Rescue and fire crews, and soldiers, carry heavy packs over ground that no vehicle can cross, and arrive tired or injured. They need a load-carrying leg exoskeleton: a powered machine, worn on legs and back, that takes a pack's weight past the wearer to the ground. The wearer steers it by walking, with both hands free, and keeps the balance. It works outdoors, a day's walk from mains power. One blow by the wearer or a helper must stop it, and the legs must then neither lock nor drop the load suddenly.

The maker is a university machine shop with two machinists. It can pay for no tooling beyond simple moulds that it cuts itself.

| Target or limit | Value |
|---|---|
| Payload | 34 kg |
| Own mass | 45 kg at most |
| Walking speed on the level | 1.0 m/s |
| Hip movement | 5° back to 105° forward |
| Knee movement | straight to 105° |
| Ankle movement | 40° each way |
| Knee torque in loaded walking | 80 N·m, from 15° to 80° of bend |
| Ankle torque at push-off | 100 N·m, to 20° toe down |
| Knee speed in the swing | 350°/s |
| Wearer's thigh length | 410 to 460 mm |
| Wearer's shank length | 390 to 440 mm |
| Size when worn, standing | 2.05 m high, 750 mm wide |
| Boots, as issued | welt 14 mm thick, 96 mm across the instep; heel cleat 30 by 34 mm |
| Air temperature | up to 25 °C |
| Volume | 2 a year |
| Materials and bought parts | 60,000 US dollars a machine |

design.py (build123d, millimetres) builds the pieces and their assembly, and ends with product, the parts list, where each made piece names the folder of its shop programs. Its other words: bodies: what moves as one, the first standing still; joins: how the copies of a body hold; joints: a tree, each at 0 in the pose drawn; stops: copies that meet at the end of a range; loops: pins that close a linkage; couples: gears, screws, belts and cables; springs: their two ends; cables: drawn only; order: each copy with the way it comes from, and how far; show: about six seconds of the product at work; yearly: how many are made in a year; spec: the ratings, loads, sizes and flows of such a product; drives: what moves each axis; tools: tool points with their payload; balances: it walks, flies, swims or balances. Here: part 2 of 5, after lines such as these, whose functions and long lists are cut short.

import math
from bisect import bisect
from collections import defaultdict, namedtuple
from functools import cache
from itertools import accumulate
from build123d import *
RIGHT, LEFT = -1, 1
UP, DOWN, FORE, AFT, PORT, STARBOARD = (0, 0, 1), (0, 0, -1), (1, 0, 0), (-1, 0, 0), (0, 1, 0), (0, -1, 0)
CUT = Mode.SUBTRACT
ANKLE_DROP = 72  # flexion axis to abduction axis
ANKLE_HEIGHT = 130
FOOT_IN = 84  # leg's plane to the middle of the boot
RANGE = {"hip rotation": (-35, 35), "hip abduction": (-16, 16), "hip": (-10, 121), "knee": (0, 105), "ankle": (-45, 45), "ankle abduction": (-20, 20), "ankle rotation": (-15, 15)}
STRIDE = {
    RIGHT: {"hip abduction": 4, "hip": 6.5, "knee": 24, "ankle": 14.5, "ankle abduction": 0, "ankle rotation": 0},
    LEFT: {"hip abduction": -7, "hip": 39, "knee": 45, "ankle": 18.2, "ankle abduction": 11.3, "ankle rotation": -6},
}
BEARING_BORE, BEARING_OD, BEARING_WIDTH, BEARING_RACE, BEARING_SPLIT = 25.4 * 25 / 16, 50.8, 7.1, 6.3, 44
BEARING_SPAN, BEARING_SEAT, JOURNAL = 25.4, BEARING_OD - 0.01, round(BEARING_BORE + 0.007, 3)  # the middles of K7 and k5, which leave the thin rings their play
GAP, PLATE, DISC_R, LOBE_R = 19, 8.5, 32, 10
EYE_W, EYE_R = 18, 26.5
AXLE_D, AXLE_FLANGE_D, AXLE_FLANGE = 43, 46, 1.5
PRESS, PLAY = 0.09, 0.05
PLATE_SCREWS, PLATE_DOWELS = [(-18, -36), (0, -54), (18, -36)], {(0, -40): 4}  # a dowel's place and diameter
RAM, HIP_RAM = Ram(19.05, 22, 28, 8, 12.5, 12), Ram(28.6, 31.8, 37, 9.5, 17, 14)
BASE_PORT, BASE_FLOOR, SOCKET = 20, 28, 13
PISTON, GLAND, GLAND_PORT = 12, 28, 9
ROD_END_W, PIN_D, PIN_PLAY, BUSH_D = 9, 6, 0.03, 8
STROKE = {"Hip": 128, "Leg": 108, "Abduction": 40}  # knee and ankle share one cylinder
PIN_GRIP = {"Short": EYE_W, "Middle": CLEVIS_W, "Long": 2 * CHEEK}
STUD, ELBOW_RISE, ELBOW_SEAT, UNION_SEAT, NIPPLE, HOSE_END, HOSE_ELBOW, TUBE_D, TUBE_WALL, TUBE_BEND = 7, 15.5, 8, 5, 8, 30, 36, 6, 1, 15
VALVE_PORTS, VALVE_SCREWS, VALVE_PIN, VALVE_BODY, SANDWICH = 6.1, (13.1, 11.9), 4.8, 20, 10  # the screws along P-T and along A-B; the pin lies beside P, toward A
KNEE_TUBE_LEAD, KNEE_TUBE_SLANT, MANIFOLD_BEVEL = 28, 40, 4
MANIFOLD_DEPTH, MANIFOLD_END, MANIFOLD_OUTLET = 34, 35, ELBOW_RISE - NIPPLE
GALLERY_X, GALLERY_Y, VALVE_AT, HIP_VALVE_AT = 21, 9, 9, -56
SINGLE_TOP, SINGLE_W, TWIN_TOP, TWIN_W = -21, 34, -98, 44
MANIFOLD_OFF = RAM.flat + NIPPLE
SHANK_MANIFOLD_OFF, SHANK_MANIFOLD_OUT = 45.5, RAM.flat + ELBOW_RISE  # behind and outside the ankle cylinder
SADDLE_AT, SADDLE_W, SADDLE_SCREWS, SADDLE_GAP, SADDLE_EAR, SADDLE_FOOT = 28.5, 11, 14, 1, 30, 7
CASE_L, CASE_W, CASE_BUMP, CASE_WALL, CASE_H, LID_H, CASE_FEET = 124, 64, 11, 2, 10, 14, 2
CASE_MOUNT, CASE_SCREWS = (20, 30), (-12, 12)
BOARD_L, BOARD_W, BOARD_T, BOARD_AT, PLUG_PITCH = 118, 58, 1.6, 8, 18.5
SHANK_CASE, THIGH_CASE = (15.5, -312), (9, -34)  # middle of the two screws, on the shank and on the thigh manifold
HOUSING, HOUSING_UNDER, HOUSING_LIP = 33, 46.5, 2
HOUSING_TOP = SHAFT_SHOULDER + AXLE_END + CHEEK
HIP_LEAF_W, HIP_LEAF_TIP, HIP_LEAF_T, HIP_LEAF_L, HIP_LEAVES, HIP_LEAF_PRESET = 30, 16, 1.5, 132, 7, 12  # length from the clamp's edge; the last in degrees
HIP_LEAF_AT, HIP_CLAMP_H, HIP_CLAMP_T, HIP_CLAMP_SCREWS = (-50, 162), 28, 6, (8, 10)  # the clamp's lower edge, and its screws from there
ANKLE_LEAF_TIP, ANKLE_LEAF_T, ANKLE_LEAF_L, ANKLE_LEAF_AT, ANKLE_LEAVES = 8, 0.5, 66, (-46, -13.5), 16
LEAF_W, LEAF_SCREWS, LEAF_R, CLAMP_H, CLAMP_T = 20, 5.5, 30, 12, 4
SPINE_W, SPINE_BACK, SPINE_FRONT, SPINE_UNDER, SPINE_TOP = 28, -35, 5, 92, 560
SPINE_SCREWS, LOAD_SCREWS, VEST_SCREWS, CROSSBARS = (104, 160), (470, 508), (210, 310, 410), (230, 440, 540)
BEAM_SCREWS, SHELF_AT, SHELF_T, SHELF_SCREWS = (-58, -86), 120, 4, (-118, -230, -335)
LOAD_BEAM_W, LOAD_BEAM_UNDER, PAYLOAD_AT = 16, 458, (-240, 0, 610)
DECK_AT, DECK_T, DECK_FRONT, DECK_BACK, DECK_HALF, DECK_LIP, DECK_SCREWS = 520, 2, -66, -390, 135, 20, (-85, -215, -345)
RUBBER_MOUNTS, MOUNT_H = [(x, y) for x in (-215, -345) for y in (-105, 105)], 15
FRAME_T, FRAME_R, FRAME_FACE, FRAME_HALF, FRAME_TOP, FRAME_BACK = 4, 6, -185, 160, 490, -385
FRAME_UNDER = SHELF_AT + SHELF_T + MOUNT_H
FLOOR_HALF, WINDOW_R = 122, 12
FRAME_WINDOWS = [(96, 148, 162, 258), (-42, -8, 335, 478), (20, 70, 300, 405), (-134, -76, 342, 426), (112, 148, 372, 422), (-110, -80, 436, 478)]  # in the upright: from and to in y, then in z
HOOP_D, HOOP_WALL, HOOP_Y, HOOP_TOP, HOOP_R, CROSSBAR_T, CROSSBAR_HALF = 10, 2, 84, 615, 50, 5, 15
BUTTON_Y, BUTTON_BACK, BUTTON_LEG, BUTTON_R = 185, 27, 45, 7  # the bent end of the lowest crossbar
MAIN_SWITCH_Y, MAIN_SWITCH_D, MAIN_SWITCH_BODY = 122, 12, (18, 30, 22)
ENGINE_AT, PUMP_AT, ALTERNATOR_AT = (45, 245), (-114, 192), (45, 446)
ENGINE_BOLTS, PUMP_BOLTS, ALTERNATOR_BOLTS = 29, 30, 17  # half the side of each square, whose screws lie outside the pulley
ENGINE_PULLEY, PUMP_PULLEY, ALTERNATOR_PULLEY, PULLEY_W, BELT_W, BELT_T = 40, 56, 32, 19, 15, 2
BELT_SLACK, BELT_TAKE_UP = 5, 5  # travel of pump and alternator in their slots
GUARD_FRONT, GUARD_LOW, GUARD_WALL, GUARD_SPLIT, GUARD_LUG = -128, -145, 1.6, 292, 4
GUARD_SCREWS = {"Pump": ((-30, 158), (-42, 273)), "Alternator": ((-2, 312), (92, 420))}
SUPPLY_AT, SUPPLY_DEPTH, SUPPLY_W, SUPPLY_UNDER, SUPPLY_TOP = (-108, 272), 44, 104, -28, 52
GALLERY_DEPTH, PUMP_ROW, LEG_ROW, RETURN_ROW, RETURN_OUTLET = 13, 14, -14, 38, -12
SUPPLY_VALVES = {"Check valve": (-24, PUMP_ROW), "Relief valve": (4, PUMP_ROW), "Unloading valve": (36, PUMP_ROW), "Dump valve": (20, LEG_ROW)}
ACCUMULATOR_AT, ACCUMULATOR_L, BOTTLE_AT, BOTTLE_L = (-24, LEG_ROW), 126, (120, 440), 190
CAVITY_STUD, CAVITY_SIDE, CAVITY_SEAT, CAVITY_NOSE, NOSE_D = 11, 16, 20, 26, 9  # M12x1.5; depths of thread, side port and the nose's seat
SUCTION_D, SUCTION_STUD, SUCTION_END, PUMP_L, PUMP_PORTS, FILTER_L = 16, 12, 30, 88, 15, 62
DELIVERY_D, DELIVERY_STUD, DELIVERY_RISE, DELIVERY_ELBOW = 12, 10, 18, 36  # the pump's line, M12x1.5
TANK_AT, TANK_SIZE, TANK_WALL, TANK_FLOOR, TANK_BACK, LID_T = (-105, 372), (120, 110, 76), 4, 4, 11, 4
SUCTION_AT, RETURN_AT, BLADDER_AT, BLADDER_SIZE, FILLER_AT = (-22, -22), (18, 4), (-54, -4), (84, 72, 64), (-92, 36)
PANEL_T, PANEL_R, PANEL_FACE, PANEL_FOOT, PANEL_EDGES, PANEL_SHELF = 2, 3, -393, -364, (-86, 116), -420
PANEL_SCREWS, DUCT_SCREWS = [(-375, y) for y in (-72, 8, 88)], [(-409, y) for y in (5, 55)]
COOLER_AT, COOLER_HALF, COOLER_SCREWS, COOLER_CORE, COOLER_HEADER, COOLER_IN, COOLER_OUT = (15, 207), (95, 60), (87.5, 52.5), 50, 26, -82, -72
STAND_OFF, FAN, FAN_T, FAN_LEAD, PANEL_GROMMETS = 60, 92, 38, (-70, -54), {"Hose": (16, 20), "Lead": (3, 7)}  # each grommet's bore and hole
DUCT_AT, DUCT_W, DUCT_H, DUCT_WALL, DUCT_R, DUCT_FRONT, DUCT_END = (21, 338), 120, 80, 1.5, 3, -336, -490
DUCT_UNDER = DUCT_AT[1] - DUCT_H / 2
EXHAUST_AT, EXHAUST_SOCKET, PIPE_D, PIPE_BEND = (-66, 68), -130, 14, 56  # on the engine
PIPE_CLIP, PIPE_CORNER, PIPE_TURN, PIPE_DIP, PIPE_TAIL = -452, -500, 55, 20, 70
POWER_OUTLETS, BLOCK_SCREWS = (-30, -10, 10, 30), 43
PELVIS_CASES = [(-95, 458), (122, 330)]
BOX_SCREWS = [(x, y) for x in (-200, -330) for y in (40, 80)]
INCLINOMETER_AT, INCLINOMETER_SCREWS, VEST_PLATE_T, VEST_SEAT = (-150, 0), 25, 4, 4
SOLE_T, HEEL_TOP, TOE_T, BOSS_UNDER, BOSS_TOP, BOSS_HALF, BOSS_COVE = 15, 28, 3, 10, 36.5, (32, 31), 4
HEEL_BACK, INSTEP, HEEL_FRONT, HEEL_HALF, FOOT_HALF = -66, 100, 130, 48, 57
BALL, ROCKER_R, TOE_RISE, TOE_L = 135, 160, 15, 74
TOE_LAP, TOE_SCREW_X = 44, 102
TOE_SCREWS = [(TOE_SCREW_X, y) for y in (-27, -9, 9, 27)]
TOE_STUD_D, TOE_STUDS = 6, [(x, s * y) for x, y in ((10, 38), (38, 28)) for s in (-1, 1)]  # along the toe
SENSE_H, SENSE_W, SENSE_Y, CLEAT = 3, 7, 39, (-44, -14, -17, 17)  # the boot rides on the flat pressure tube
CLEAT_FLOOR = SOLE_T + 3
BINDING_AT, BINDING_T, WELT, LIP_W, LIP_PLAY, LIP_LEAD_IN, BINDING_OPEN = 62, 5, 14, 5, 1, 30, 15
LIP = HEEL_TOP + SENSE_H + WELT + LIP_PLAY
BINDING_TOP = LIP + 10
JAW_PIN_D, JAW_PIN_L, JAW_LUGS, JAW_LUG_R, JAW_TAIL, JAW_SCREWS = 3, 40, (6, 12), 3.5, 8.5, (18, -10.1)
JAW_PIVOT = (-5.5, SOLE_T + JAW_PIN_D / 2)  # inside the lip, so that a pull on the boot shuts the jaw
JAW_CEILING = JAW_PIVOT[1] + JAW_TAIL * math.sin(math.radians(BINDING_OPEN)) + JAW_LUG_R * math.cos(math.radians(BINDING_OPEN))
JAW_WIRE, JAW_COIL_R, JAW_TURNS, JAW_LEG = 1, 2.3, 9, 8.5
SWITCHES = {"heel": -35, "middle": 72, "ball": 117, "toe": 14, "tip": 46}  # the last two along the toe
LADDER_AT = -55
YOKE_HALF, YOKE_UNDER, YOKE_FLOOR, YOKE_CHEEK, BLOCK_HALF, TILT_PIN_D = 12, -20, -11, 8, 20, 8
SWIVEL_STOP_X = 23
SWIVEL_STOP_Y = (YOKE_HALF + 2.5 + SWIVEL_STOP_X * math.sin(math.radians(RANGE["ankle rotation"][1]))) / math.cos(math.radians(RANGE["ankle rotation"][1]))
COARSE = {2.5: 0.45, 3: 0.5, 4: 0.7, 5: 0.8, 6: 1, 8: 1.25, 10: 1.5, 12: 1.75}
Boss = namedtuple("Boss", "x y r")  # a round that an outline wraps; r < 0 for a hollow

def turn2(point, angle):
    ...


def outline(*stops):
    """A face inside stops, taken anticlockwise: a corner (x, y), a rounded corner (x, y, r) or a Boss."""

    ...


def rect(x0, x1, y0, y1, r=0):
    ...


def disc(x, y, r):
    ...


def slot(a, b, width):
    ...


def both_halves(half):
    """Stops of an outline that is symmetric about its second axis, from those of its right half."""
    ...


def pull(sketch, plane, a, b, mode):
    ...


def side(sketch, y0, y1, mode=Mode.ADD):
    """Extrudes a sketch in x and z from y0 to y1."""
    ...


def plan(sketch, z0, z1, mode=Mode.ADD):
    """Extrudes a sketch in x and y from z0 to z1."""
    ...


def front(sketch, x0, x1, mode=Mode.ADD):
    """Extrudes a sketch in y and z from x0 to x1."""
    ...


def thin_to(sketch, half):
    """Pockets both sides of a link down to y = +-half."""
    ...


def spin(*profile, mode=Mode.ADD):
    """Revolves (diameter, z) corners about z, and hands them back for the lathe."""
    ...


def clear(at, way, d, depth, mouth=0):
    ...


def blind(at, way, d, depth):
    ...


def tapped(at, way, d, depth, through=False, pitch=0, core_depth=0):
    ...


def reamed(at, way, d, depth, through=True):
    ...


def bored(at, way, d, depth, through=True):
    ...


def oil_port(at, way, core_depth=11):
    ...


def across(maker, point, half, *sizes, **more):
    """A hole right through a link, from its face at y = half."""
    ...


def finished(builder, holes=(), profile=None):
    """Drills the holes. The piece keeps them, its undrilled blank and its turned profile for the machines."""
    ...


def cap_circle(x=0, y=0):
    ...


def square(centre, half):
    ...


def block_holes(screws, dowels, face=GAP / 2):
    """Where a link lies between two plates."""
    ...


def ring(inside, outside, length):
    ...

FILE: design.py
def make_spine_foot():
    """The housing of the hip rotation's bearings, with a tongue for the pack beam. The pelvis's stop pins meet its flanks."""
    half, height = SPINE_W / 2, HOUSING_TOP - HOUSING_UNDER
    with BuildPart() as foot:
        plan(outline((HOUSING, -HOUSING, 5), (HOUSING, HOUSING, 5), (-HOUSING, HOUSING, 5), (-HOUSING + 3, half + 10, 6), (-HOUSING - 2, half, 6), (-98, half, 6), (-98, -half, 6), (-HOUSING - 2, -half, 6), (-HOUSING + 3, -half - 10, 6), (-HOUSING, -HOUSING, 5)), HOUSING_UNDER, HOUSING_TOP)
        plan(disc(0, 0, BEARING_SPLIT / 2 + 1.5), HOUSING_UNDER, HOUSING_TOP, CUT)
        plan([disc(x, 0, 7.5) for x in BEAM_SCREWS], HOUSING_UNDER, HOUSING_UNDER + 9, CUT)
        holes = [bored((0, 0, HOUSING_TOP), DOWN, BEARING_SEAT, height - HOUSING_LIP, through=False)] + [tapped((*p, HOUSING_TOP), DOWN, 2.5, 7.5) for p in cap_circle()]
        return finished(foot, holes + [clear((x, 0, HOUSING_UNDER + 9), UP, 9, height - 9) for x in BEAM_SCREWS])


def leaf(length, thickness, bend=0, tip_w=LEAF_W):
    """Clamped about its origin; it reaches up z and lies on y = 0."""
    root, radius = CLAMP_H / 2 + 1, LEAF_R
    tip = length - CLAMP_H / 2 - root - math.radians(bend) * (radius + thickness / 2)
    with BuildPart() as spring:
        side(rect(-LEAF_W / 2, LEAF_W / 2, -CLAMP_H / 2, root if bend else root + tip), 0, thickness)
        if bend:
            start, pivot = Pos(0, 0, root) * rect(-LEAF_W / 2, LEAF_W / 2, 0, thickness), Axis((0, radius + thickness, root), AFT)
            revolve(start, pivot, bend)
            extrude(start.rotate(pivot, bend), amount=tip, dir=(0, *turn2((0, 1), -bend)))
        if tip_w < LEAF_W:  # tapered, for even stress
            side(outline(*both_halves([(LEAF_W / 2, -CLAMP_H), (LEAF_W / 2, root), (tip_w / 2, leaf_tip(length, bend)[1] + 1)])), -1, length, Mode.INTERSECT)
        return finished(spring, [clear((x, 0, 0), PORT, 3.4, thickness) for x in (-LEAF_SCREWS, LEAF_SCREWS)])


def leaf_tip(length, bend=0):
    """Its y and z."""
    start = CLAMP_H / 2 + 1 + LEAF_R * math.tan(math.radians(bend / 2))
    aside, along = turn2((0, length - CLAMP_H / 2 - start), -bend)
    return aside, start + along


HIP_LEAF_FREE = HIP_LEAF_AT[1] - HOUSING_UNDER  # from the clamp's edge to where it rests on the spine foot
HIP_LEAF_BEND = round(math.degrees(2 * HIP_CLAMP_T / HIP_LEAF_FREE), 1)
HIP_LEAF_R = round(HIP_LEAF_FREE / math.radians(HIP_LEAF_BEND))


def hip_leaf_plan():
    """Tapered, for even stress."""
    return outline(*both_halves([(HIP_LEAF_TIP / 2, -HIP_LEAF_L), (HIP_LEAF_W / 2, 0), (HIP_LEAF_W / 2, HIP_CLAMP_H)]))


def hip_clamp_holes(thickness):
    return [clear((k * HIP_CLAMP_SCREWS[0], thickness, HIP_CLAMP_SCREWS[1]), STARBOARD, 4.5, thickness) for k in (-1, 1)]


def make_hip_leaf():
    """It hangs from its clamp and curves in to -y. It is rolled further than it sits, and so presses on the spine foot until the pelvis's tail lifts it off."""
    t, pivot = HIP_LEAF_T, Axis((0, -HIP_LEAF_R, 0), AFT)
    start = rect(-HIP_LEAF_W / 2, HIP_LEAF_W / 2, 0, t)
    with BuildPart() as spring:
        plan(start, 0, HIP_CLAMP_H)
        revolve(start, pivot, HIP_LEAF_BEND)
        extrude(start.rotate(pivot, HIP_LEAF_BEND), amount=HIP_LEAF_L - HIP_LEAF_FREE, dir=(0, *turn2((0, -1), -HIP_LEAF_BEND)))
        side(hip_leaf_plan(), -HIP_LEAF_L, t, Mode.INTERSECT)
        return finished(spring, hip_clamp_holes(t))


def make_hip_leaf_clamp():
    """One lies under each stack, and one on it."""
    with BuildPart() as clamp:
        side(rect(-HIP_LEAF_W / 2, HIP_LEAF_W / 2, 0, HIP_CLAMP_H, 2), 0, HIP_CLAMP_T)
        return finished(clamp, hip_clamp_holes(HIP_CLAMP_T))


def make_ankle_leaf():
    return leaf(ANKLE_LEAF_L, ANKLE_LEAF_T, 0, ANKLE_LEAF_TIP)


LEAF_BEND = STRIDE[LEFT]["ankle abduction"] - 0.6


def make_loaded_ankle_leaf():
    return leaf(ANKLE_LEAF_L, ANKLE_LEAF_T, LEAF_BEND, ANKLE_LEAF_TIP)


def make_leaf_clamp():
    with BuildPart() as clamp:
        side(rect(-LEAF_W / 2 - 1, LEAF_W / 2 + 1, -CLAMP_H / 2, CLAMP_H / 2, 2), 0, CLAMP_T)
        return finished(clamp, [clear((x, 0, 0), PORT, 3.4, CLAMP_T) for x in (-LEAF_SCREWS, LEAF_SCREWS)])


# ---------------------------------------------------------------- ankles and feet


def make_ankle_block():
    """Between the ankle plates; its lug carries the abduction pin, and its tail bends the leaves. The lug's bevels meet the yoke's floor at the ends of the range."""
    axis, limit = -ANKLE_DROP, RANGE["ankle abduction"][1]
    bevel = [(y, axis + z) for y, z in (turn2((along, YOKE_FLOOR), limit) for along in (0, 12))]
    with BuildPart() as block:
        side(outline((22, -15), (-22, -15), (-30, -24, 6), (-57, -24, 2), (-57, -33, 2), (-30, -40, 8), (-BLOCK_HALF, -52, 6), (-BLOCK_HALF, axis - GAP / 2), (BLOCK_HALF, axis - GAP / 2), (BLOCK_HALF, -50, 6), (27, -42, 6), (27, -28, 6)), -GAP / 2, GAP / 2)
        side(disc(0, 0, EYE_R + 1.2), -GAP, GAP, CUT)
        front(outline(*both_halves([*bevel, (bevel[1][0], 0)])), -60, 30, Mode.INTERSECT)
        return finished(block, block_holes(PLATE_SCREWS, PLATE_DOWELS) + [reamed((BLOCK_HALF, 0, axis), AFT, 10, 2 * BLOCK_HALF)])


def make_ankle_yoke():
    """About the abduction axis. Its journal turns in the heel's two bearings and carries the ankle's whole torque into the foot."""
    inside, outside = BLOCK_HALF + 1.1, BLOCK_HALF + 1.1 + YOKE_CHEEK
    end, shoulder = (z + ANKLE_DROP - ANKLE_HEIGHT for z in (BOSS_UNDER, BOSS_TOP))
    collar = (disc(0, 0, AXLE_D / 2) + rect(-26, 26, -YOKE_HALF, YOKE_HALF)).faces()[0]
    with BuildPart() as yoke:
        side(outline(
            (outside, YOKE_UNDER, 2), (outside, 10, 2), (inside, 10, 2), Boss(inside - 3, YOKE_FLOOR + 2, -3), (13, YOKE_FLOOR), (-13, YOKE_FLOOR), Boss(3 - inside, YOKE_FLOOR + 2, -3),
            (-inside, 10, 2), (-outside, 10, 2), (-outside, -7.2, 3), (-57, -7.2, 2), (-57, YOKE_UNDER, 2)), -YOKE_HALF, YOKE_HALF)
        thin_to(rect(-70, -outside - 4, YOKE_UNDER - 5, 20), GAP / 2)
        plan(collar.fillet_2d(5, [corner for corner in collar.vertices() if abs(corner.X) < AXLE_D / 2]), YOKE_UNDER, YOKE_UNDER + 5)
        spin((0, end), (JOURNAL - 1, end), (JOURNAL, end + 0.5), (JOURNAL, shoulder), (AXLE_D, shoulder), (AXLE_D, YOKE_UNDER), (0, YOKE_UNDER))
        holes = [reamed((outside, 0, 0), AFT, TILT_PIN_D, 2 * outside), tapped((0, 0, end), UP, 6, 13)]
        return finished(yoke, holes + [across(tapped, (ANKLE_LEAF_AT[0] + x, ANKLE_LEAF_AT[1]), GAP / 2, 3, through=True) for x in (-LEAF_SCREWS, LEAF_SCREWS)])


def heel_plan(half, front_x, grow=0):
    return outline((front_x, -half), (front_x, half), (20, half), Boss(HEEL_BACK + 43, 0, 43 + grow), (20, -half))


def boss_plan(y=0):
    return rect(-BOSS_HALF[0], BOSS_HALF[0], y - BOSS_HALF[1], y + BOSS_HALF[1], 8)


def under_jaw(k, half, y0, y1, r):
    """A patch of the foot's plan at the binding on side k; y counts outward from the plate's edge."""
    return rect(BINDING_AT - half, BINDING_AT + half, k * (HEEL_HALF + y0), k * (HEEL_HALF + y1), r)


def heel(s):
    """About the middle of the boot; the outrigger stands on side s. It is stiff up to the ball of the foot, where the ankle pushes off."""
    out, (x, y) = s * FOOT_IN, BOSS_HALF
    seat = (BEARING_WIDTH + BEARING_RACE) / 2
    with BuildPart() as plate:
        stops = [(HEEL_FRONT, -HEEL_HALF), (HEEL_FRONT, HEEL_HALF), (x, HEEL_HALF, 8), (x, FOOT_IN + y, 8), (-x, FOOT_IN + y, 8), Boss(-38, 47, -6), Boss(HEEL_BACK + 43, 0, 43), (20, -HEEL_HALF)]
        steps = [(-60, SOLE_T), (FOOT_IN - y, SOLE_T, BOSS_COVE), (FOOT_IN - y, BOSS_UNDER), (130, BOSS_UNDER), (130, BOSS_TOP), (FOOT_IN - y, BOSS_TOP), (FOOT_IN - y, HEEL_TOP, BOSS_COVE), (-60, HEEL_TOP)]
        plan(outline(*stops) if s == LEFT else outline(*stops).mirror(Plane.XZ), BOSS_UNDER, BOSS_TOP)
        front(outline(*((s * u, *rest) for u, *rest in steps[::s])), HEEL_BACK - 5, HEEL_FRONT, Mode.INTERSECT)  # the boss rises from the plate in coves
        plan(disc(0, out, BEARING_SPLIT / 2 + 1.5), BOSS_UNDER, BOSS_TOP, CUT)
        plan(rect(HEEL_FRONT - TOE_LAP, HEEL_FRONT, -60, 60), HEEL_TOP - TOE_T, HEEL_TOP, CUT)
        plan(rect(*CLEAT, 6), CLEAT_FLOOR, HEEL_TOP, CUT)  # takes the cleat of the boot's heel, behind the path of the push-off
        plan(outline(*((u, s * v, 6) for u, v in [(-8, -32), (42, -32), (24, 14), (-8, 26)][::s])), CLEAT_FLOOR, HEEL_TOP, CUT)  # lightens the side away from the outrigger
        for k in (-1, 1):  # room for each binding's lugs, and the bed of its pin
            plan(under_jaw(k, JAW_LUGS[1] + 0.2, JAW_PIVOT[0] - JAW_TAIL - 2.5, 5, 2.2), SOLE_T, JAW_CEILING, CUT)
            plan(slot(*((BINDING_AT + j * JAW_PIN_L / 2, k * (HEEL_HALF + JAW_PIVOT[0])) for j in (-1, 1)), JAW_PIN_D + 2 * PLAY), SOLE_T, SOLE_T + JAW_PIN_D, CUT)
        holes = [bored((0, out, z), way, BEARING_SEAT, seat, through=False) for z, way in ((BOSS_TOP, DOWN), (BOSS_UNDER, UP))]
        holes += [reamed((SWIVEL_STOP_X, out + k * SWIVEL_STOP_Y, BOSS_TOP), DOWN, 5, 9, through=False) for k in (-1, 1)]
        holes += [tapped((*p, HEEL_TOP - TOE_T), DOWN, 4, HEEL_TOP - TOE_T - SOLE_T, through=True) for p in TOE_SCREWS]
        holes += [tapped((BINDING_AT + j * JAW_SCREWS[0], k * (HEEL_HALF + JAW_SCREWS[1]), SOLE_T), UP, 4, HEEL_TOP - SOLE_T, through=True) for k in (-1, 1) for j in (-1, 1)]
        return finished(plate, holes)


def make_right_heel():
    return heel(RIGHT)


def make_left_heel():
    return heel(LEFT)


TOE_PLANE = Plane.XY.move(Pos(BALL, 0, ROCKER_R) * Rot(0, -TOE_RISE, 0) * Pos(0, 0, -ROCKER_R))


def toe_plan(half, length):
    return outline((0, -half), (length, -half, half - 7), (length, half, half - 7), (0, half))


def rocker(z0, z1, half, length):
    """One layer of the foot from the ball on: a curve, then the raised toe."""
    revolve(Plane.YZ.offset(BALL) * rect(-half, half, z0, z1), Axis((BALL, 0, ROCKER_R), STARBOARD), TOE_RISE)
    pull(toe_plan(half, length), TOE_PLANE, z0, z1, Mode.ADD)


def toe_plate_plan():
    return outline((HEEL_FRONT - TOE_LAP, -HEEL_HALF), (INSTEP, -HEEL_HALF), (BALL - 10, 3 - FOOT_HALF), (BALL, 3 - FOOT_HALF), (BALL, FOOT_HALF - 3), (BALL - 10, FOOT_HALF - 3), (INSTEP, HEEL_HALF), (HEEL_FRONT - TOE_LAP, HEEL_HALF))


def make_toe_plate():
    with BuildPart() as plate:
        plan(toe_plate_plan(), HEEL_TOP - TOE_T, HEEL_TOP)
        rocker(HEEL_TOP - TOE_T, HEEL_TOP, FOOT_HALF - 3, TOE_L - 9)
        pull([disc(*p, TOE_STUD_D / 2) for p in TOE_STUDS], TOE_PLANE, HEEL_TOP - TOE_T, HEEL_TOP, CUT)
        return finished(plate, [clear((*p, HEEL_TOP), DOWN, 4.5, TOE_T) for p in TOE_SCREWS])


def switch_places():
    return [TOE_PLANE.location * Pos(x, 0, HEEL_TOP - TOE_T - 5) if name in ("toe", "tip") else Pos(x, 0, SOLE_T - 5) for name, x in SWITCHES.items()]


def tread():
    return [rect(x, x + 6, -1, 3) for x in range(-50, BALL - 10, 24)]


def make_sole():
    """Glued under the heel plate; its studs snap through the toe plate."""
    top, stud = HEEL_TOP - TOE_T, TOE_STUD_D / 2
    forefoot = [(INSTEP, -HEEL_HALF - 3), (BALL - 10, -FOOT_HALF), (BALL, -FOOT_HALF), (BALL, FOOT_HALF), (BALL - 10, FOOT_HALF), (INSTEP, HEEL_HALF + 3)]
    with BuildPart() as sole:
        plan(heel_plan(HEEL_HALF + 3, INSTEP, 2), 0, SOLE_T)
        plan(outline(*forefoot), 0, SOLE_T)
        plan(rect(HEEL_FRONT + 0.5, BALL, -FOOT_HALF, FOOT_HALF), SOLE_T, top)
        rocker(0, top, FOOT_HALF, TOE_L)
        pull(toe_plan(FOOT_HALF, TOE_L) - rect(-1, TOE_L - 8, -70, 70), TOE_PLANE, top, top + 8, Mode.ADD)  # toe bumper
        for p in TOE_STUDS:
            barb = outline((0, top), (stud, top), (stud, HEEL_TOP), (stud + 0.6, HEEL_TOP), (stud - 0.6, HEEL_TOP + 2), (0, HEEL_TOP + 2))
            add(TOE_PLANE.location * Pos(*p) * Solid.revolve(Plane.XZ * barb, 360, Axis.Z))
        for place in switch_places():
            pull(rect(-7, 7, -20, 20), Plane(place), 0, 6, CUT)
        plan([rect(LADDER_AT - 5, LADDER_AT + 5, -10, 10), *(under_jaw(k, JAW_PIN_L / 2 + 4, -17, 10, 3) for k in (-1, 1))], SOLE_T - 5, top, CUT)
        plan([rect(-45, 45, k * HEEL_HALF, k * FOOT_HALF) for k in (-1, 1)], SOLE_T - 1, top, CUT)  # clears the cove of the outrigger
        cores = [(-23, -8, 38), (-3, 12, 42), (17, 33, 42), (38, 60, 26), (84, 105, 26)]  # from, to and half width
        plan([rect(x0, x1, k * 6, k * y, 3) for x0, x1, y in cores for k in (-1, 1)] + [rect(x, x + 16, k * 31, k * 43, 3) for x in (91, 112) for k in (-1, 1)], 6, top, CUT)  # cored out
        for x, floor in ((BALL + 4, 8), (BALL + 21, 11)):
            plan([rect(x, x + 13, k * y, k * (y + 20), 3) for y in (6, 30) for k in (-1, 1)], floor, 2 * top, CUT)
        plan(rect(HEEL_BACK - 5, BALL, -2, 2), SOLE_T - 5, top, CUT)  # way of the switches' leads
        revolve(Plane.YZ.offset(BALL) * rect(-2, 2, top - 5, top), Axis((BALL, 0, ROCKER_R), STARBOARD), TOE_RISE, mode=CUT)
        pull(rect(0, SWITCHES["tip"], -2, 2), TOE_PLANE, top - 5, top, CUT)
        side(tread(), -70, 70, CUT)
        return sole.part


def make_heel_pad():
    """Under the outrigger, where the leg's load reaches the ground."""
    with BuildPart() as pad:
        plan(boss_plan() - disc(0, 0, AXLE_D / 2 + 1.5), 0, BOSS_UNDER)
        return pad.part

def make_binding():
    """A sprung jaw whose lip holds the boot's welt down; it lies on y = 0 and the boot is at -y. The boot's edge cams it open, and a finger in its window frees the boot."""
    (y, z), (inner, outer) = JAW_PIVOT, JAW_LUGS
    under, bridge = z - JAW_LUG_R, z + JAW_COIL_R + JAW_WIRE / 2 - 0.2
    slope = BINDING_TOP - LIP_W / math.tan(math.radians(LIP_LEAD_IN))
    with BuildPart() as jaw:
        side(outline(*both_halves([(inner, bridge, 2), (inner, under), (outer, under), (outer, bridge, 2), (15.5, bridge, 2), (30, LIP - 6, 5), (24, BINDING_TOP, 12)])), -LIP_W, BINDING_T)
        side(rect(-40, 40, 0, LIP), -LIP_W, 0, CUT)
        side([rect(k * inner, k * outer, under, z + JAW_LUG_R) for k in (-1, 1)], y - JAW_TAIL, 0)
        front(outline((-LIP_W, slope), (0, BINDING_TOP), (-LIP_W, BINDING_TOP)), -40, 40, CUT)
        side(slot((-13, HEEL_TOP + 8), (13, HEEL_TOP + 8), 11), -LIP_W, BINDING_T, CUT)
        return finished(jaw, [clear((outer, y, z), AFT, JAW_PIN_D + 0.1, 2 * outer)])


# ---------------------------------------------------------------- pins of the cylinders and ankles


def headed_pin(d, grip, thread):
    """Hardened and ground. The lock nut is run up until it touches, and no further: it must not pinch the clevis."""
    run, end = d - PIN_PLAY, -grip - thread - 3.5
    with BuildPart() as pin:
        root = thread - 1.4 * COARSE[thread]
        profile = spin((0, end), (root, end), (thread, end + (thread - root) / 2), (thread, -grip - 1.3), (root, -grip - 1.3), (root, 0.3 - grip), (thread, 0.3 - grip), (run, 0.3 - grip + (run - thread) / 2), (run, 0), (d + 5, 0), (d + 5, 1.6), (d + 4.2, 2), (0, 2))
        plan([rect(s * (d + 2) / 2, s * d * 2, -d * 2, d * 2) for s in (-1, 1)], 0, 2, CUT)  # flats for a spanner
        return finished(pin, profile=profile)


def make_short_pin():
    return headed_pin(PIN_D, PIN_GRIP["Short"], 5)


def make_middle_pin():
    return headed_pin(PIN_D, PIN_GRIP["Middle"], 5)


def make_long_pin():
    return headed_pin(PIN_D, PIN_GRIP["Long"], 5)


def make_tilt_pin():
    return headed_pin(TILT_PIN_D, 2 * (BLOCK_HALF + 1.1 + YOKE_CHEEK), 6)


def make_pin_spacer():
    return ring(PIN_D + 0.1, 10, (GAP - ROD_END_W) / 2 - PLAY)


# ---------------------------------------------------------------- manifolds: the front face is x = 0, the valves stand on the back


def valve_face(z):
    """Supply (P) and return (T) go down to the galleries, A and B further. A pin lets the valve on one way only."""
    back = MANIFOLD_DEPTH
    holes = [tapped((back, i * VALVE_SCREWS[0], z + j * VALVE_SCREWS[1]), AFT, 3, 6.2) for i in (-1, 1) for j in (-1, 1)] + [blind((back, -VALVE_PORTS, z - VALVE_PIN), AFT, 2, 2.5)]
    return holes + [blind((back, k * VALVE_PORTS, z), AFT, 3, back - GALLERY_X) for k in (-1, 1)] + [blind((back, 0, z + k * VALVE_PORTS), AFT, 3, back - MANIFOLD_OUTLET) for k in (-1, 1)]


def manifold(top, width, more_holes, gallery, bevel=0):
    """Supply runs at -y and return at +y. Port A leaves by the front, at the origin; port B by the lower end."""
    with BuildPart() as block:
        plan(rect(0, MANIFOLD_DEPTH, -width / 2, width / 2), top, MANIFOLD_END)
        if bevel:
            chamfer(block.edges().filter_by(Axis.Z), bevel)
        holes = [oil_port((GALLERY_X, k * GALLERY_Y, top), UP, gallery) for k in (-1, 1)] + [oil_port((0, 0, 0), FORE), oil_port((MANIFOLD_OUTLET, 0, MANIFOLD_END), DOWN, MANIFOLD_END - VALVE_AT - VALVE_PORTS + 1)]
        return finished(block, holes + valve_face(VALVE_AT) + [tapped((0, k * SADDLE_SCREWS, SADDLE_AT), FORE, 3, 6.5) for k in (-1, 1)] + more_holes)


def make_valve_manifold():
    return manifold(SINGLE_TOP, SINGLE_W, [], VALVE_AT - SINGLE_TOP + 2)


def make_thigh_manifold():
    """Knee and hip valves; the galleries run through, on to the shank."""
    reach = (MANIFOLD_END - TWIN_TOP) / 2 + 1
    holes = valve_face(HIP_VALVE_AT) + [oil_port((0, 0, HIP_VALVE_AT + k * VALVE_AT), FORE) for k in (-1, 1)] + [oil_port((GALLERY_X, k * GALLERY_Y, MANIFOLD_END), DOWN, reach) for k in (-1, 1)]
    holes += [tapped((THIGH_CASE[0], s * TWIN_W / 2, THIGH_CASE[1] + k * CASE_MOUNT[1]), (0, -s, 0), 3, 6) for s in (-1, 1) for k in (-1, 1)]
    return manifold(TWIN_TOP, TWIN_W, holes, reach, MANIFOLD_BEVEL)


def barrel_clamp(sketch, start, length):
    """Half of the clamp that takes a manifold's weight off its fittings."""
    with BuildPart() as half:
        plan(sketch - disc(-MANIFOLD_OFF, 0, RAM.barrel / 2), SADDLE_AT - SADDLE_W / 2, SADDLE_AT + SADDLE_W / 2)
        return finished(half, [clear((start, k * SADDLE_SCREWS, SADDLE_AT), FORE, 3.4, length) for k in (-1, 1)])


def make_barrel_saddle():
    face = SADDLE_GAP / 2 - MANIFOLD_OFF
    return barrel_clamp(rect(face, 0, -SINGLE_W / 2, SINGLE_W / 2), face, -face)


def make_barrel_cap():
    face, crown, half = -SADDLE_GAP / 2 - MANIFOLD_OFF, -MANIFOLD_OFF - RAM.head / 2, SINGLE_W / 2
    stops = [(face, -half), (face, half), (-SADDLE_EAR, half), (-SADDLE_EAR, 10, 3), (crown, 5, 4), (crown, -5, 4), (-SADDLE_EAR, -10, 3), (-SADDLE_EAR, -half)]
    return barrel_clamp(outline(*stops), -SADDLE_EAR, SADDLE_EAR + face)


def make_ankle_saddle():
    """Carries the ankle's manifold from the barrel, which lies at -y. One screw of the barrel's cap goes right through it into the manifold."""
    face, half, y = SADDLE_GAP / 2 - SHANK_MANIFOLD_OFF, SINGLE_W / 2, -SHANK_MANIFOLD_OUT
    stops = [(0, -half), (0, half), (-SADDLE_FOOT, half), (-SADDLE_FOOT, 6, 3.5), (face + 8, y + half + 1, 10), (face, y + half + 1), (face, y - half - 1), (face + 13, y - half - 1, 4), (face + 21, -half, 5)]
    with BuildPart() as saddle:
        plan(outline(*stops) - disc(-SHANK_MANIFOLD_OFF, y, RAM.barrel / 2), SADDLE_AT - SADDLE_W / 2, SADDLE_AT + SADDLE_W / 2)
        holes = [clear((x, -SADDLE_SCREWS, SADDLE_AT), way, 3.4, -face / 2 + 1) for x, way in ((0, AFT), (face, FORE))]
        return finished(saddle, holes + [clear((0, SADDLE_SCREWS, SADDLE_AT), AFT, 3.4, SADDLE_FOOT), tapped((face, y - SADDLE_SCREWS, SADDLE_AT), FORE, 3, 7.5)])


def gland_port(kind):
    return BASE_FLOOR + STROKE[kind] + PISTON + GLAND_PORT


TUBE_LENGTH = {
    "Abduction": gland_port("Abduction") - ELBOW_SEAT - BASE_PORT - MANIFOLD_END - UNION_SEAT,
    "Ankle": SHANK_MANIFOLD_OFF - UNION_SEAT - ELBOW_SEAT,
}
BENT_TUBE = (SHANK_MANIFOLD_OFF + MANIFOLD_OUTLET - ELBOW_SEAT, gland_port("Leg") - ELBOW_SEAT - BASE_PORT - MANIFOLD_END - ELBOW_RISE)  # its legs, from the corner
KNEE_PORT, KNEE_TUBE_KINK = gland_port("Leg") - BASE_PORT, MANIFOLD_END + UNION_SEAT + KNEE_TUBE_LEAD  # on the thigh manifold
KNEE_TUBE = [
    (MANIFOLD_OUTLET, 0, MANIFOLD_END + UNION_SEAT), (MANIFOLD_OUTLET, 0, KNEE_TUBE_KINK),
    (MANIFOLD_OUTLET + (KNEE_PORT - KNEE_TUBE_KINK) * math.tan(math.radians(KNEE_TUBE_SLANT)), 0, KNEE_PORT), (UNION_SEAT - NIPPLE, 0, KNEE_PORT)]


def make_knee_tube():
    """Its loop gives, so that neither ferrule is strained."""
    return bent_tube(KNEE_TUBE, TUBE_BEND, TUBE_D, TUBE_WALL)


def make_abduction_tube():
    return ring(TUBE_D - 2 * TUBE_WALL, TUBE_D, TUBE_LENGTH["Abduction"])


def make_ankle_tube():
    return ring(TUBE_D - 2 * TUBE_WALL, TUBE_D, TUBE_LENGTH["Ankle"])


def bent_tube(corners, radius, d, wall=0):
    with BuildPart() as tube:
        with BuildLine() as path:
            FilletPolyline(*corners, radius=radius)
        start = Plane(corners[0], z_dir=Vector(corners[1]) - Vector(corners[0]))
        sweep(start * (disc(0, 0, d / 2) - disc(0, 0, d / 2 - wall) if wall else disc(0, 0, d / 2)), path.wire())
    return tube.part


def make_bent_tube():
    return bent_tube([(BENT_TUBE[0], 0, 0), (0, 0, 0), (0, 0, BENT_TUBE[1])], TUBE_BEND, TUBE_D, TUBE_WALL)


# ---------------------------------------------------------------- I/O modules: x along the case, z off its seat


def case_plan(inset=0):
    x, y = CASE_L / 2 - inset, CASE_W / 2 - inset
    return outline((-x, -y, 4 - inset), (-2 + inset / 2, -y), (8 + inset / 2, -y - CASE_BUMP, 3), (38 - inset / 2, -y - CASE_BUMP, 3), (48 - inset / 2, -y), (x, -y, 4 - inset), (x, y, 4 - inset), (-x, y, 4 - inset))


CASE_FEET_AT = [(i * CASE_MOUNT[1], j * CASE_MOUNT[0]) for i in (-1, 1) for j in (-1, 1)]


def make_module_case():
    floor = CASE_FEET + CASE_WALL
    with BuildPart() as case:
        plan(case_plan(), CASE_FEET, CASE_H)
        plan(case_plan(CASE_WALL), floor, CASE_H, CUT)
        plan([disc(*p, 5) for p in CASE_FEET_AT], 0, CASE_FEET)
        plan([disc(x, 0, 4.5) for x in CASE_SCREWS] + [disc(i * (BOARD_L / 2 - 3), j * y, 2.5) for i in (-1, 1) for j in (-1, 1) for y in (9, BOARD_W / 2 - 3)], floor, BOARD_AT)
        plan([disc(*p, 1.7) for p in CASE_FEET_AT], 0, floor, CUT)
        plan([disc(*p, 3.2) for p in CASE_FEET_AT], CASE_FEET, floor, CUT)  # the screws' heads lie sunk, clear of the board's pins
        plan([disc(x, 0, 2) for x in CASE_SCREWS], CASE_FEET, BOARD_AT, CUT)
        return case.part


def make_module_lid():
    """Open at both ends for the plugs, and pierced over the chips. Its posts clamp the board."""
    top = CASE_H + LID_H
    vents = [(8 + 6.5 * i + 3.25 * (j % 2), -25 + 5.6 * j) for i in range(7) for j in range(10)]
    with BuildPart() as lid:
        plan(case_plan(), CASE_H, top)
        plan(case_plan(CASE_WALL), CASE_H, top - CASE_WALL, CUT)
        plan([disc(x, 0, 3.5) for x in CASE_SCREWS], BOARD_AT + BOARD_T, top)
        plan([disc(x, 0, 1.7) for x in CASE_SCREWS], BOARD_AT, top, CUT)
        plan([disc(x, 0, 3) for x in CASE_SCREWS], top - 1, top, CUT)
        plan([disc(x, y, 1.5) for x, y in vents if math.dist((x, y), (CASE_SCREWS[1], 0)) > 6.5], CASE_H, top, CUT)
        plan([rect(x, x + 8, y - 1.5, y + 1.5) for x in (-55, -43) for y in (-22, -11, 0, 11, 22)], CASE_H, top, CUT)  # slots for cable ties
        plan(rect(-30, -28.5, -40, 40), top - 0.8, top, CUT)
        front([rect(y - 8, y + 8, CASE_H - 1, CASE_H + 7, 1) for y in (-PLUG_PITCH, 0, PLUG_PITCH)], -CASE_L, -CASE_L / 2 + 3, CUT)
        front([rect(y - 8, y + 8, CASE_H - 1, CASE_H + 7, 1) for y in (-PLUG_PITCH, 0, PLUG_PITCH)], CASE_L / 2 - 3, CASE_L, CUT)
        return lid.part


def make_module_board():
    with BuildPart() as board:
        plan(rect(-BOARD_L / 2, BOARD_L / 2, -BOARD_W / 2, BOARD_W / 2), 0, BOARD_T)
        plan([disc(x, 0, 1.6) for x in CASE_SCREWS], 0, BOARD_T, CUT)
        return board.part


# ---------------------------------------------------------------- back frame


def make_pack_beam():
    """Behind the spine foot it is a T, whose flange carries the shelf."""
    half, top, (x, z) = SPINE_W / 2, HIP_LEAF_AT[1] + HIP_CLAMP_H, HIP_LEAF_AT
    with BuildPart() as beam:
        side(outline((SPINE_BACK, HOUSING_TOP), (SPINE_BACK, top, 3), (x - HIP_LEAF_W / 2, top, 3), (x - HIP_LEAF_W / 2, SHELF_AT, 12), (-350, SHELF_AT, 2), (-350, SHELF_AT - 18, 4), (-110, HOUSING_TOP, 40)), -half, half)
        thin_to(rect(-370, -104, HOUSING_TOP - 20, SHELF_AT - 4, 8), 5)
        holes = [tapped((x, 0, HOUSING_TOP), UP, 8, 16) for x in BEAM_SCREWS] + [tapped((SPINE_BACK, 0, z), AFT, 6, 12) for z in SPINE_SCREWS] + [tapped((x, 0, SHELF_AT), DOWN, 5, 11) for x in SHELF_SCREWS]
        return finished(beam, holes + [tapped((x + k * HIP_CLAMP_SCREWS[0], s * half, z + HIP_CLAMP_SCREWS[1]), (0, -s, 0), 4, 10) for k in (-1, 1) for s in (-1, 1)])


def make_spine():
    """Notched behind for the straps of the load."""
    half, middle = SPINE_W / 2, (SPINE_BACK + SPINE_FRONT) / 2
    with BuildPart() as spine:
        side(rect(SPINE_BACK, SPINE_FRONT, SPINE_UNDER, SPINE_TOP, 3), -half, half)
        side([slot((SPINE_BACK, z), (SPINE_BACK - 10, z), 10) for z in range(260, 420, 20)], -half, half, CUT)
        side([slot((middle + 2, a), (middle + 2, b), 22) for a, b in ((124, 140), (180, 190), (250, 290), (330, 390), (487, 491))], -half, half, CUT)
        thin_to([slot((middle + 2, a), (middle + 2, b), 22) for a, b in ((108, 212), (456, 520))], 7.5)
        thin_to(slot((middle + 2, 250), (middle + 2, 420), 22), 5)
        front([disc(0, z, 5.5) for z in SPINE_SCREWS + LOAD_SCREWS], SPINE_FRONT - 10, SPINE_FRONT, CUT)
        holes = [clear((SPINE_FRONT - 10, 0, z), AFT, 6.6, SPINE_FRONT - 10 - SPINE_BACK) for z in SPINE_SCREWS + LOAD_SCREWS] + [tapped((SPINE_FRONT, 0, z), AFT, 6, 13) for z in VEST_SCREWS]
        return finished(spine, holes + [tapped((SPINE_BACK, y, z), FORE, 5, 13) for z in CROSSBARS for y in (-7, 7)])


def make_load_beam():
    """Takes the payload into the spine, over the engine frame."""
    half, tip = LOAD_BEAM_W / 2, DECK_SCREWS[-1] - 15
    with BuildPart() as beam:
        side(outline((SPINE_BACK, LOAD_BEAM_UNDER, 2), (SPINE_BACK, DECK_AT), (tip, DECK_AT, 2), (tip, DECK_AT - 13, 4), (-170, DECK_AT - 23, 60), (-55, LOAD_BEAM_UNDER, 20)), -half, half)
        thin_to([outline(Boss(-68, 486, 14), Boss(-126, 496, 6)), outline(Boss(-232, 509.5, 6), Boss(-326, 512.5, 3.5))], 2.5)
        return finished(beam, [tapped((SPINE_BACK, 0, z), AFT, 6, 12) for z in LOAD_SCREWS] + [tapped((x, 0, DECK_AT), DOWN, 5, 9) for x in DECK_SCREWS])


def make_load_deck():
    """The floor of the payload's room, with slots for its straps and a lip behind."""
    top, lip = DECK_AT + DECK_T, DECK_BACK + DECK_T
    with BuildPart() as deck:
        side(outline((DECK_FRONT, DECK_AT), (DECK_FRONT, top), (lip, top, DECK_T), (lip, top + DECK_LIP), (DECK_BACK, top + DECK_LIP), (DECK_BACK, DECK_AT, 2 * DECK_T)), -DECK_HALF, DECK_HALF)
        plan(outline(*((x, y, *r) for y, x, *r in both_halves([(DECK_HALF, DECK_BACK - 5), (DECK_HALF, DECK_FRONT - 28, 20), (DECK_HALF - 40, DECK_FRONT, 20)])[::-1])), DECK_AT, top + DECK_LIP, Mode.INTERSECT)
        plan([slot((x - 13, s * (DECK_HALF - 14)), (x + 13, s * (DECK_HALF - 14)), 6) for x in (-130, -235, -340) for s in (-1, 1)], DECK_AT, top, CUT)
        return finished(deck, [clear((x, 0, top), DOWN, 5.5, DECK_T) for x in DECK_SCREWS])


def bar_holes():
    """For the spine and the pack's pads."""
    return [clear((y, 0, CROSSBAR_T), DOWN, 5.5, CROSSBAR_T) for y in (-60, -7, 7, 60)]


def make_crossbar():
    """Across the spine; it carries the bags."""
    with BuildPart() as bar:
        plan(rect(-HOOP_Y - 9, HOOP_Y + 9, -CROSSBAR_HALF, CROSSBAR_HALF, 6), 0, CROSSBAR_T)
        return finished(bar, bar_holes() + [clear((s * HOOP_Y, 0, CROSSBAR_T), DOWN, 4.5, CROSSBAR_T) for s in (-1, 1)])


def make_button_bar():
    """The lowest crossbar ends beside the pack, where the left hand or a helper strikes the stop button along the bar. The main switch sits in its straight part."""
    t, inside = CROSSBAR_T, BUTTON_Y - CROSSBAR_T
    with BuildPart() as bar:
        side(outline((-75, 0), (inside, 0, BUTTON_R), (inside, -BUTTON_LEG), (BUTTON_Y, -BUTTON_LEG), (BUTTON_Y, t, BUTTON_R + t), (-75, t)), -CROSSBAR_HALF, CROSSBAR_HALF)
        return finished(bar, bar_holes() + [clear((MAIN_SWITCH_Y, 0, t), DOWN, MAIN_SWITCH_D, t), clear((BUTTON_Y, 0, -BUTTON_BACK), AFT, 16, t)])


HOOP_UNDER = CROSSBARS[1] - 25


def make_pack_hoop():
    with BuildPart() as hoop:
        add(bent_tube([(0, -HOOP_Y, HOOP_UNDER), (0, -HOOP_Y, HOOP_TOP), (0, HOOP_Y, HOOP_TOP), (0, HOOP_Y, HOOP_UNDER)], HOOP_R, HOOP_D, HOOP_WALL))
        front([disc(s * HOOP_Y, z, 2.25) for s in (-1, 1) for z in CROSSBARS[1:]], -HOOP_D, HOOP_D, CUT)
    return hoop.part


def make_vest_plate():
    with BuildPart() as plate:
        plan(rect(-55, 55, VEST_SCREWS[0] - 30, VEST_SCREWS[-1] + 40, 20), 0, VEST_PLATE_T)
        return finished(plate, [clear((0, z, VEST_PLATE_T), DOWN, 6.6, VEST_PLATE_T) for z in VEST_SCREWS])


def make_shelf():
    with BuildPart() as shelf:
        plan(outline((-105, -36, 15), (-105, 36, 15), (-188, 36, 15), (-188, 122, 15), (-365, 122, 15), (-365, -122, 15), (-188, -122, 15), (-188, -36, 15)), 0, SHELF_T)
        plan([rect(-318, -238, s * 24, s * 140, 12) for s in (-1, 1)], 0, SHELF_T, CUT)
        holes = [((x, 0), 5.5) for x in SHELF_SCREWS] + [((INCLINOMETER_AT[0], s * INCLINOMETER_SCREWS), 4.5) for s in (-1, 1)] + [(p, 6.6) for p in RUBBER_MOUNTS] + [((x, s * y), 4.5) for x, y in BOX_SCREWS for s in (-1, 1)]
        return finished(shelf, [clear((*p, SHELF_T), DOWN, d, SHELF_T) for p, d in holes])


def engine_frame_holes():
    """In the upright: (y, z) and diameter."""
    holes = [(ENGINE_AT, 46), (PUMP_AT, 32), (ALTERNATOR_AT, 22)] + [(p, 6.6) for p in square(ENGINE_AT, ENGINE_BOLTS)]
    holes += [((y + s * BLOCK_SCREWS, z), 5.5) for y, z in (SUPPLY_AT, TANK_AT) for s in (-1, 1)] + [((SUPPLY_AT[0] + y, SUPPLY_AT[1] + z), 15) for y in POWER_OUTLETS for z in (LEG_ROW, RETURN_ROW)]
    return holes + [(BOTTLE_AT, 9)]


def belt_slots():
    """Pump and alternator slide away from the engine to tighten their belts: both ends and the width of each slot."""
    pump = [((y + BELT_SLACK, z), (y - BELT_TAKE_UP, z), 6.6) for y, z in square(PUMP_AT, PUMP_BOLTS)]
    return pump + [((y, z - BELT_SLACK), (y, z + BELT_TAKE_UP), 4.5) for y, z in square(ALTERNATOR_AT, ALTERNATOR_BOLTS)]


def pelvis_case_screws():
    (y0, z0), (y1, z1) = PELVIS_CASES
    return [(y0 + k * CASE_MOUNT[1], z0 + CASE_MOUNT[0]) for k in (-1, 1)] + [(y1 - CASE_MOUNT[0], z1 + k * CASE_MOUNT[1]) for k in (-1, 1)]


def make_engine_frame():
    """One bend: a floor on rubber mounts, and an upright with the engine and the hydraulics on its back."""
    face, floor = FRAME_FACE, FRAME_UNDER
    with BuildPart() as frame:
        side(outline((FRAME_BACK, floor), (face + FRAME_T, floor, FRAME_R + FRAME_T), (face + FRAME_T, FRAME_TOP), (face, FRAME_TOP), (face, floor + FRAME_T, FRAME_R), (FRAME_BACK, floor + FRAME_T)), -FRAME_HALF, FRAME_HALF)
        flanks = [outline(*[(FRAME_BACK, s * FLOOR_HALF), (face - 58, s * FLOOR_HALF, 30), (face - 20, s * FRAME_HALF), (FRAME_BACK, s * FRAME_HALF)][::s]) for s in (-1, 1)]
        plan([rect(-360, -212, -80, 80, 15), *flanks], floor, floor + FRAME_T, CUT)
        front([slot(*ends) for ends in belt_slots()] + [rect(*window, WINDOW_R) for window in FRAME_WINDOWS], face, face + FRAME_T, CUT)
        holes = [clear((*p, floor + FRAME_T), DOWN, d, FRAME_T) for row, d in ((RUBBER_MOUNTS, 6.6), (PANEL_SCREWS, 5.5)) for p in row] + [clear((face + FRAME_T, *p), AFT, d, FRAME_T) for p, d in engine_frame_holes()]
        return finished(frame, holes + [tapped((face + FRAME_T, *p), AFT, d, FRAME_T, through=True) for row, d in ((pelvis_case_screws(), 3), (sum(GUARD_SCREWS.values(), ()), 4)) for p in row])


def guard_plan(inset):
    """Round both belts, in y and z."""
    stops = [(-158, 153, 10), (-72, 153, 20), (84, 202, 15), (84, 478, 15), (6, 478, 15), (6, 286, 15), (-76, 247, 40), (-158, 233, 10)]
    return offset(outline(*stops), -inset, mode=Mode.PRIVATE).face() if inset else outline(*stops)


def guard_depth(inset):
    """Seen from above: it is shallower over the pump's belt, which runs nearer the upright."""
    low, high = GUARD_LOW - inset, GUARD_FRONT - inset
    return outline((FRAME_FACE, -200), (low, -200), (low, inset - 30), (high, inset), (high, 200), (FRAME_FACE, 200))


def belt_guard(unit, z0, z1):
    """One half of the hood over the belts, on two lugs; in two halves for the printer's sake"""
    seat, half = FRAME_FACE + FRAME_T, rect(-200, 200, z0, z1)
    with BuildPart() as room:
        front(guard_plan(GUARD_WALL), seat, GUARD_FRONT)
        plan(guard_depth(GUARD_WALL), 0, FRAME_TOP, Mode.INTERSECT)
    with BuildPart() as hood:
        front(guard_plan(0) & half, seat, GUARD_FRONT)
        plan(guard_depth(0), 0, FRAME_TOP, Mode.INTERSECT)
        front([disc(*p, 9.5) for p in GUARD_SCREWS[unit]], seat, seat + GUARD_LUG)
        add(room.part, mode=CUT)
        front([disc(*p, 2.25) for p in GUARD_SCREWS[unit]], seat, seat + GUARD_LUG, CUT)
    return hood.part


def make_pump_guard():
    return belt_guard("Pump", FRAME_UNDER, GUARD_SPLIT - 0.25)


def make_alternator_guard():
    return belt_guard("Alternator", GUARD_SPLIT + 0.25, FRAME_TOP)


COOLER_FEET = [(i * COOLER_SCREWS[0], j * COOLER_SCREWS[1]) for i in (-1, 1) for j in (-1, 1)]
COOLER_TOP = COOLER_HALF[1] + COOLER_HEADER
COOLER_PORT_Z = COOLER_TOP - 15
PANEL_WAYS = {"Hose": (COOLER_IN, COOLER_PORT_Z), "Lead": FAN_LEAD}  # about the cooler's middle


def panel_openings():
    """In the rear panel's upright, in y and z: for the cooler's stand-offs, hose and lead."""
    holes = [(p, 4.5) for p in COOLER_FEET] + [(PANEL_WAYS[what], hole) for what, (_, hole) in PANEL_GROMMETS.items()]
    return [((COOLER_AT[0] + y, COOLER_AT[1] + z), d) for (y, z), d in holes]


def make_rear_panel():
    """Its foot lies under the engine frame's floor, and the hot-air duct on its top. It shuts the pack's warm air off from the oil cooler, which stands off its back."""
    t, r, face, floor = PANEL_T, PANEL_R, PANEL_FACE, FRAME_UNDER - PANEL_T
    stops = [(PANEL_FOOT, floor), (PANEL_FOOT, floor + t), (face + t, floor + t, r), (face + t, DUCT_UNDER, r + t), (PANEL_SHELF, DUCT_UNDER), (PANEL_SHELF, DUCT_UNDER - t), (face, DUCT_UNDER - t, r), (face, floor, r + t)]
    with BuildPart() as panel:
        side(outline(*stops), *PANEL_EDGES)
        holes = [clear((face + t, *p), AFT, d, t) for p, d in panel_openings()]
        return finished(panel, holes + [clear((*p, floor + t), DOWN, 5.5, t) for p in PANEL_SCREWS] + [clear((*p, DUCT_UNDER), DOWN, 4.5, t) for p in DUCT_SCREWS])


PIPE_AT = (ENGINE_AT[0] + EXHAUST_AT[0], ENGINE_AT[1] + EXHAUST_AT[1])
PIPE_ASIDE = (0, *turn2((1, 0), -PIPE_DIP))


def make_air_duct():
    """Takes the air of cylinder and muffler out of the pack, and shields the cloth from the tail pipe. Its roof reaches on under the rear pouch."""
    (y, z), w, h = DUCT_AT, DUCT_W / 2, DUCT_H / 2
    with BuildPart() as duct:
        for inset, mode in ((0, Mode.ADD), (DUCT_WALL, CUT)):
            front(rect(y - w + inset, y + w - inset, z - h + inset, z + h - inset, DUCT_R - inset), DUCT_END - h, DUCT_FRONT, mode)
        side(outline((DUCT_END - h, z + h), (DUCT_END - h, z - h), (DUCT_END + h, z - h)), y - w, y + w, CUT)
        return finished(duct, [clear((*p, DUCT_UNDER), UP, 4.5, DUCT_WALL) for p in DUCT_SCREWS] + [clear((PIPE_CLIP, y - w, PIPE_AT[1]), PORT, 5.5, DUCT_WALL)])


def make_tail_pipe():
    """From the muffler's socket through the duct, to end 100 behind the cloth, turned aside and down."""
    corner, (back, aside) = Vector(PIPE_CORNER, *PIPE_AT), turn2((PIPE_TAIL, 0), PIPE_TURN)
    return bent_tube([(FRAME_FACE + EXHAUST_SOCKET, *PIPE_AT), tuple(corner), tuple(corner + Vector(AFT) * back + Vector(PIPE_ASIDE) * aside)], PIPE_BEND, PIPE_D, TUBE_WALL)


def pulley(d, bore, tracks):
    """Flanged for flat belts; a set screw in the hub bears on the shaft's flat."""
    corners, hub = [(bore + 0.8, 0), (bore + 14, 0), (bore + 14, 9)], 9
    for k in range(tracks):
        z = hub + k * PULLEY_W
        corners += [(d + 6, z), (d + 6, z + 1.5), (d, z + 1.5), (d, z + PULLEY_W - 1.5), (d + 6, z + PULLEY_W - 1.5)]
    end = hub + tracks * PULLEY_W
    with BuildPart() as wheel:
        profile = spin(*corners, (d + 6, end), (bore, end), (bore, 0.4))
        return finished(wheel, [tapped((bore / 2 + 7, 0, hub / 2), AFT, 5, 8, through=True)], profile)


def make_engine_pulley():
    return pulley(ENGINE_PULLEY, 12, 2)


def make_pump_pulley():
    return pulley(PUMP_PULLEY, 10, 1)


def make_alternator_pulley():
    return pulley(ALTERNATOR_PULLEY, 8, 1)


SIDE_PORT_X = CAVITY_SIDE - SUPPLY_DEPTH
SPILL_PORTS = [(SIDE_PORT_X, y) for name, (y, _) in SUPPLY_VALVES.items() if name != "Check valve"]
SUPPLY_GALLERIES = [(-GALLERY_DEPTH, PUMP_ROW), (-GALLERY_DEPTH, LEG_ROW), (SIDE_PORT_X, RETURN_ROW)]


def make_supply_manifold():
    """Its front is x = 0. The return gallery lies on top, under it the pump's, and the legs' lowest. Each cartridge has its nose in a gallery and its flank
    in a side port: the check valve's leads down past the accumulator to the legs' gallery, the others' up to the return gallery."""
    depth, half = SUPPLY_DEPTH, SUPPLY_W / 2
    with BuildPart() as block:
        plan(rect(-depth, 0, -half, half), SUPPLY_UNDER, SUPPLY_TOP)
        holes = [oil_port((x, s * half, z), (0, -s, 0), half + 1) for s in (-1, 1) for x, z in SUPPLY_GALLERIES if (s, z) != (1, PUMP_ROW)]
        holes += [tapped((-GALLERY_DEPTH, half, PUMP_ROW), STARBOARD, DELIVERY_D, DELIVERY_STUD + 2.5, pitch=1.5), blind((-GALLERY_DEPTH, half - DELIVERY_STUD - 7, PUMP_ROW), STARBOARD, 7, half - DELIVERY_STUD - 6)]
        holes += [oil_port((0, y, LEG_ROW), AFT) for y in POWER_OUTLETS] + [oil_port((0, y, RETURN_ROW), AFT, -SIDE_PORT_X) for y in POWER_OUTLETS]
        holes += [tapped((-depth, *ACCUMULATOR_AT), FORE, 12, CAVITY_STUD + 2.5, pitch=1.5, core_depth=depth - GALLERY_DEPTH)]
        holes += [tapped((-depth, RETURN_OUTLET, RETURN_ROW), FORE, SUCTION_D, SUCTION_STUD + 2.5, pitch=1.5)]
        for name, (y, z) in SUPPLY_VALVES.items():
            holes += [tapped((-depth, y, z), FORE, 12, CAVITY_STUD + 2.5, pitch=1.5, core_depth=CAVITY_SEAT)]
            holes += [reamed((CAVITY_SEAT - depth, y, z), FORE, NOSE_D, depth - GALLERY_DEPTH - CAVITY_SEAT - 1.5, through=False)._replace(mouth=0)]
            holes += [oil_port((SIDE_PORT_X, y, SUPPLY_UNDER), UP, z - SUPPLY_UNDER) if name == "Check valve" else oil_port((SIDE_PORT_X, y, SUPPLY_TOP), DOWN, SUPPLY_TOP - z)]
        return finished(block, holes + [tapped((0, s * BLOCK_SCREWS, 0), AFT, 5, 10) for s in (-1, 1)])

def tank_screws():
    length, width, _ = TANK_SIZE
    return [(x, s * (width / 2 - 5)) for x in (-5, -length / 2, 5 - length) for s in (-1, 1)]


def tank_room():
    """Thin walls, with stock left at the screws and for the ports behind."""
    length, width, _ = TANK_SIZE
    half, middle, r = width / 2 - TANK_WALL, -length / 2, 9.5
    left = [(-TANK_WALL, half - 25, r), (-22, half, r), (middle + 16, half, r), Boss(middle, half - 1, -5), (middle - 16, half, r), (TANK_BACK - length, half, r)]
    return outline(*left, *(Boss(p.x, -p.y, p.r) if isinstance(p, Boss) else (p[0], -p[1], p[2]) for p in reversed(left)))


def make_reservoir():
    """Its front is x = 0. It is sealed and full of oil, so it feeds the pump at any tilt; the cooled oil comes in at the back, where the pump draws too."""
    length, width, height = TANK_SIZE
    with BuildPart() as tank:
        plan(rect(-length, 0, -width / 2, width / 2, 4), -height / 2, height / 2)
        plan(tank_room(), TANK_FLOOR - height / 2, height / 2, CUT)
        front(rect(-width, width, -height, height / 2 - 14) - [disc(*p, 13) for p in (SUCTION_AT, RETURN_AT)], -length, TANK_BACK - TANK_WALL - length, CUT)  # thick only at ports and rim
        holes = [tapped((*p, height / 2), DOWN, 4, 9) for p in tank_screws()] + [tapped((-length, *p), FORE, SUCTION_D, TANK_BACK, through=True, pitch=1.5) for p in (SUCTION_AT, RETURN_AT)]
        return finished(tank, holes + [tapped((0, s * BLOCK_SCREWS, 0), AFT, 5, 7.5) for s in (-1, 1)])


def make_reservoir_gasket():
    length, width, _ = TANK_SIZE
    with BuildPart() as gasket:
        plan(rect(-length, 0, -width / 2, width / 2, 4) - tank_room(), 0, 1)
        return finished(gasket, [clear((*p, 1), DOWN, 4.5, 1) for p in tank_screws()])
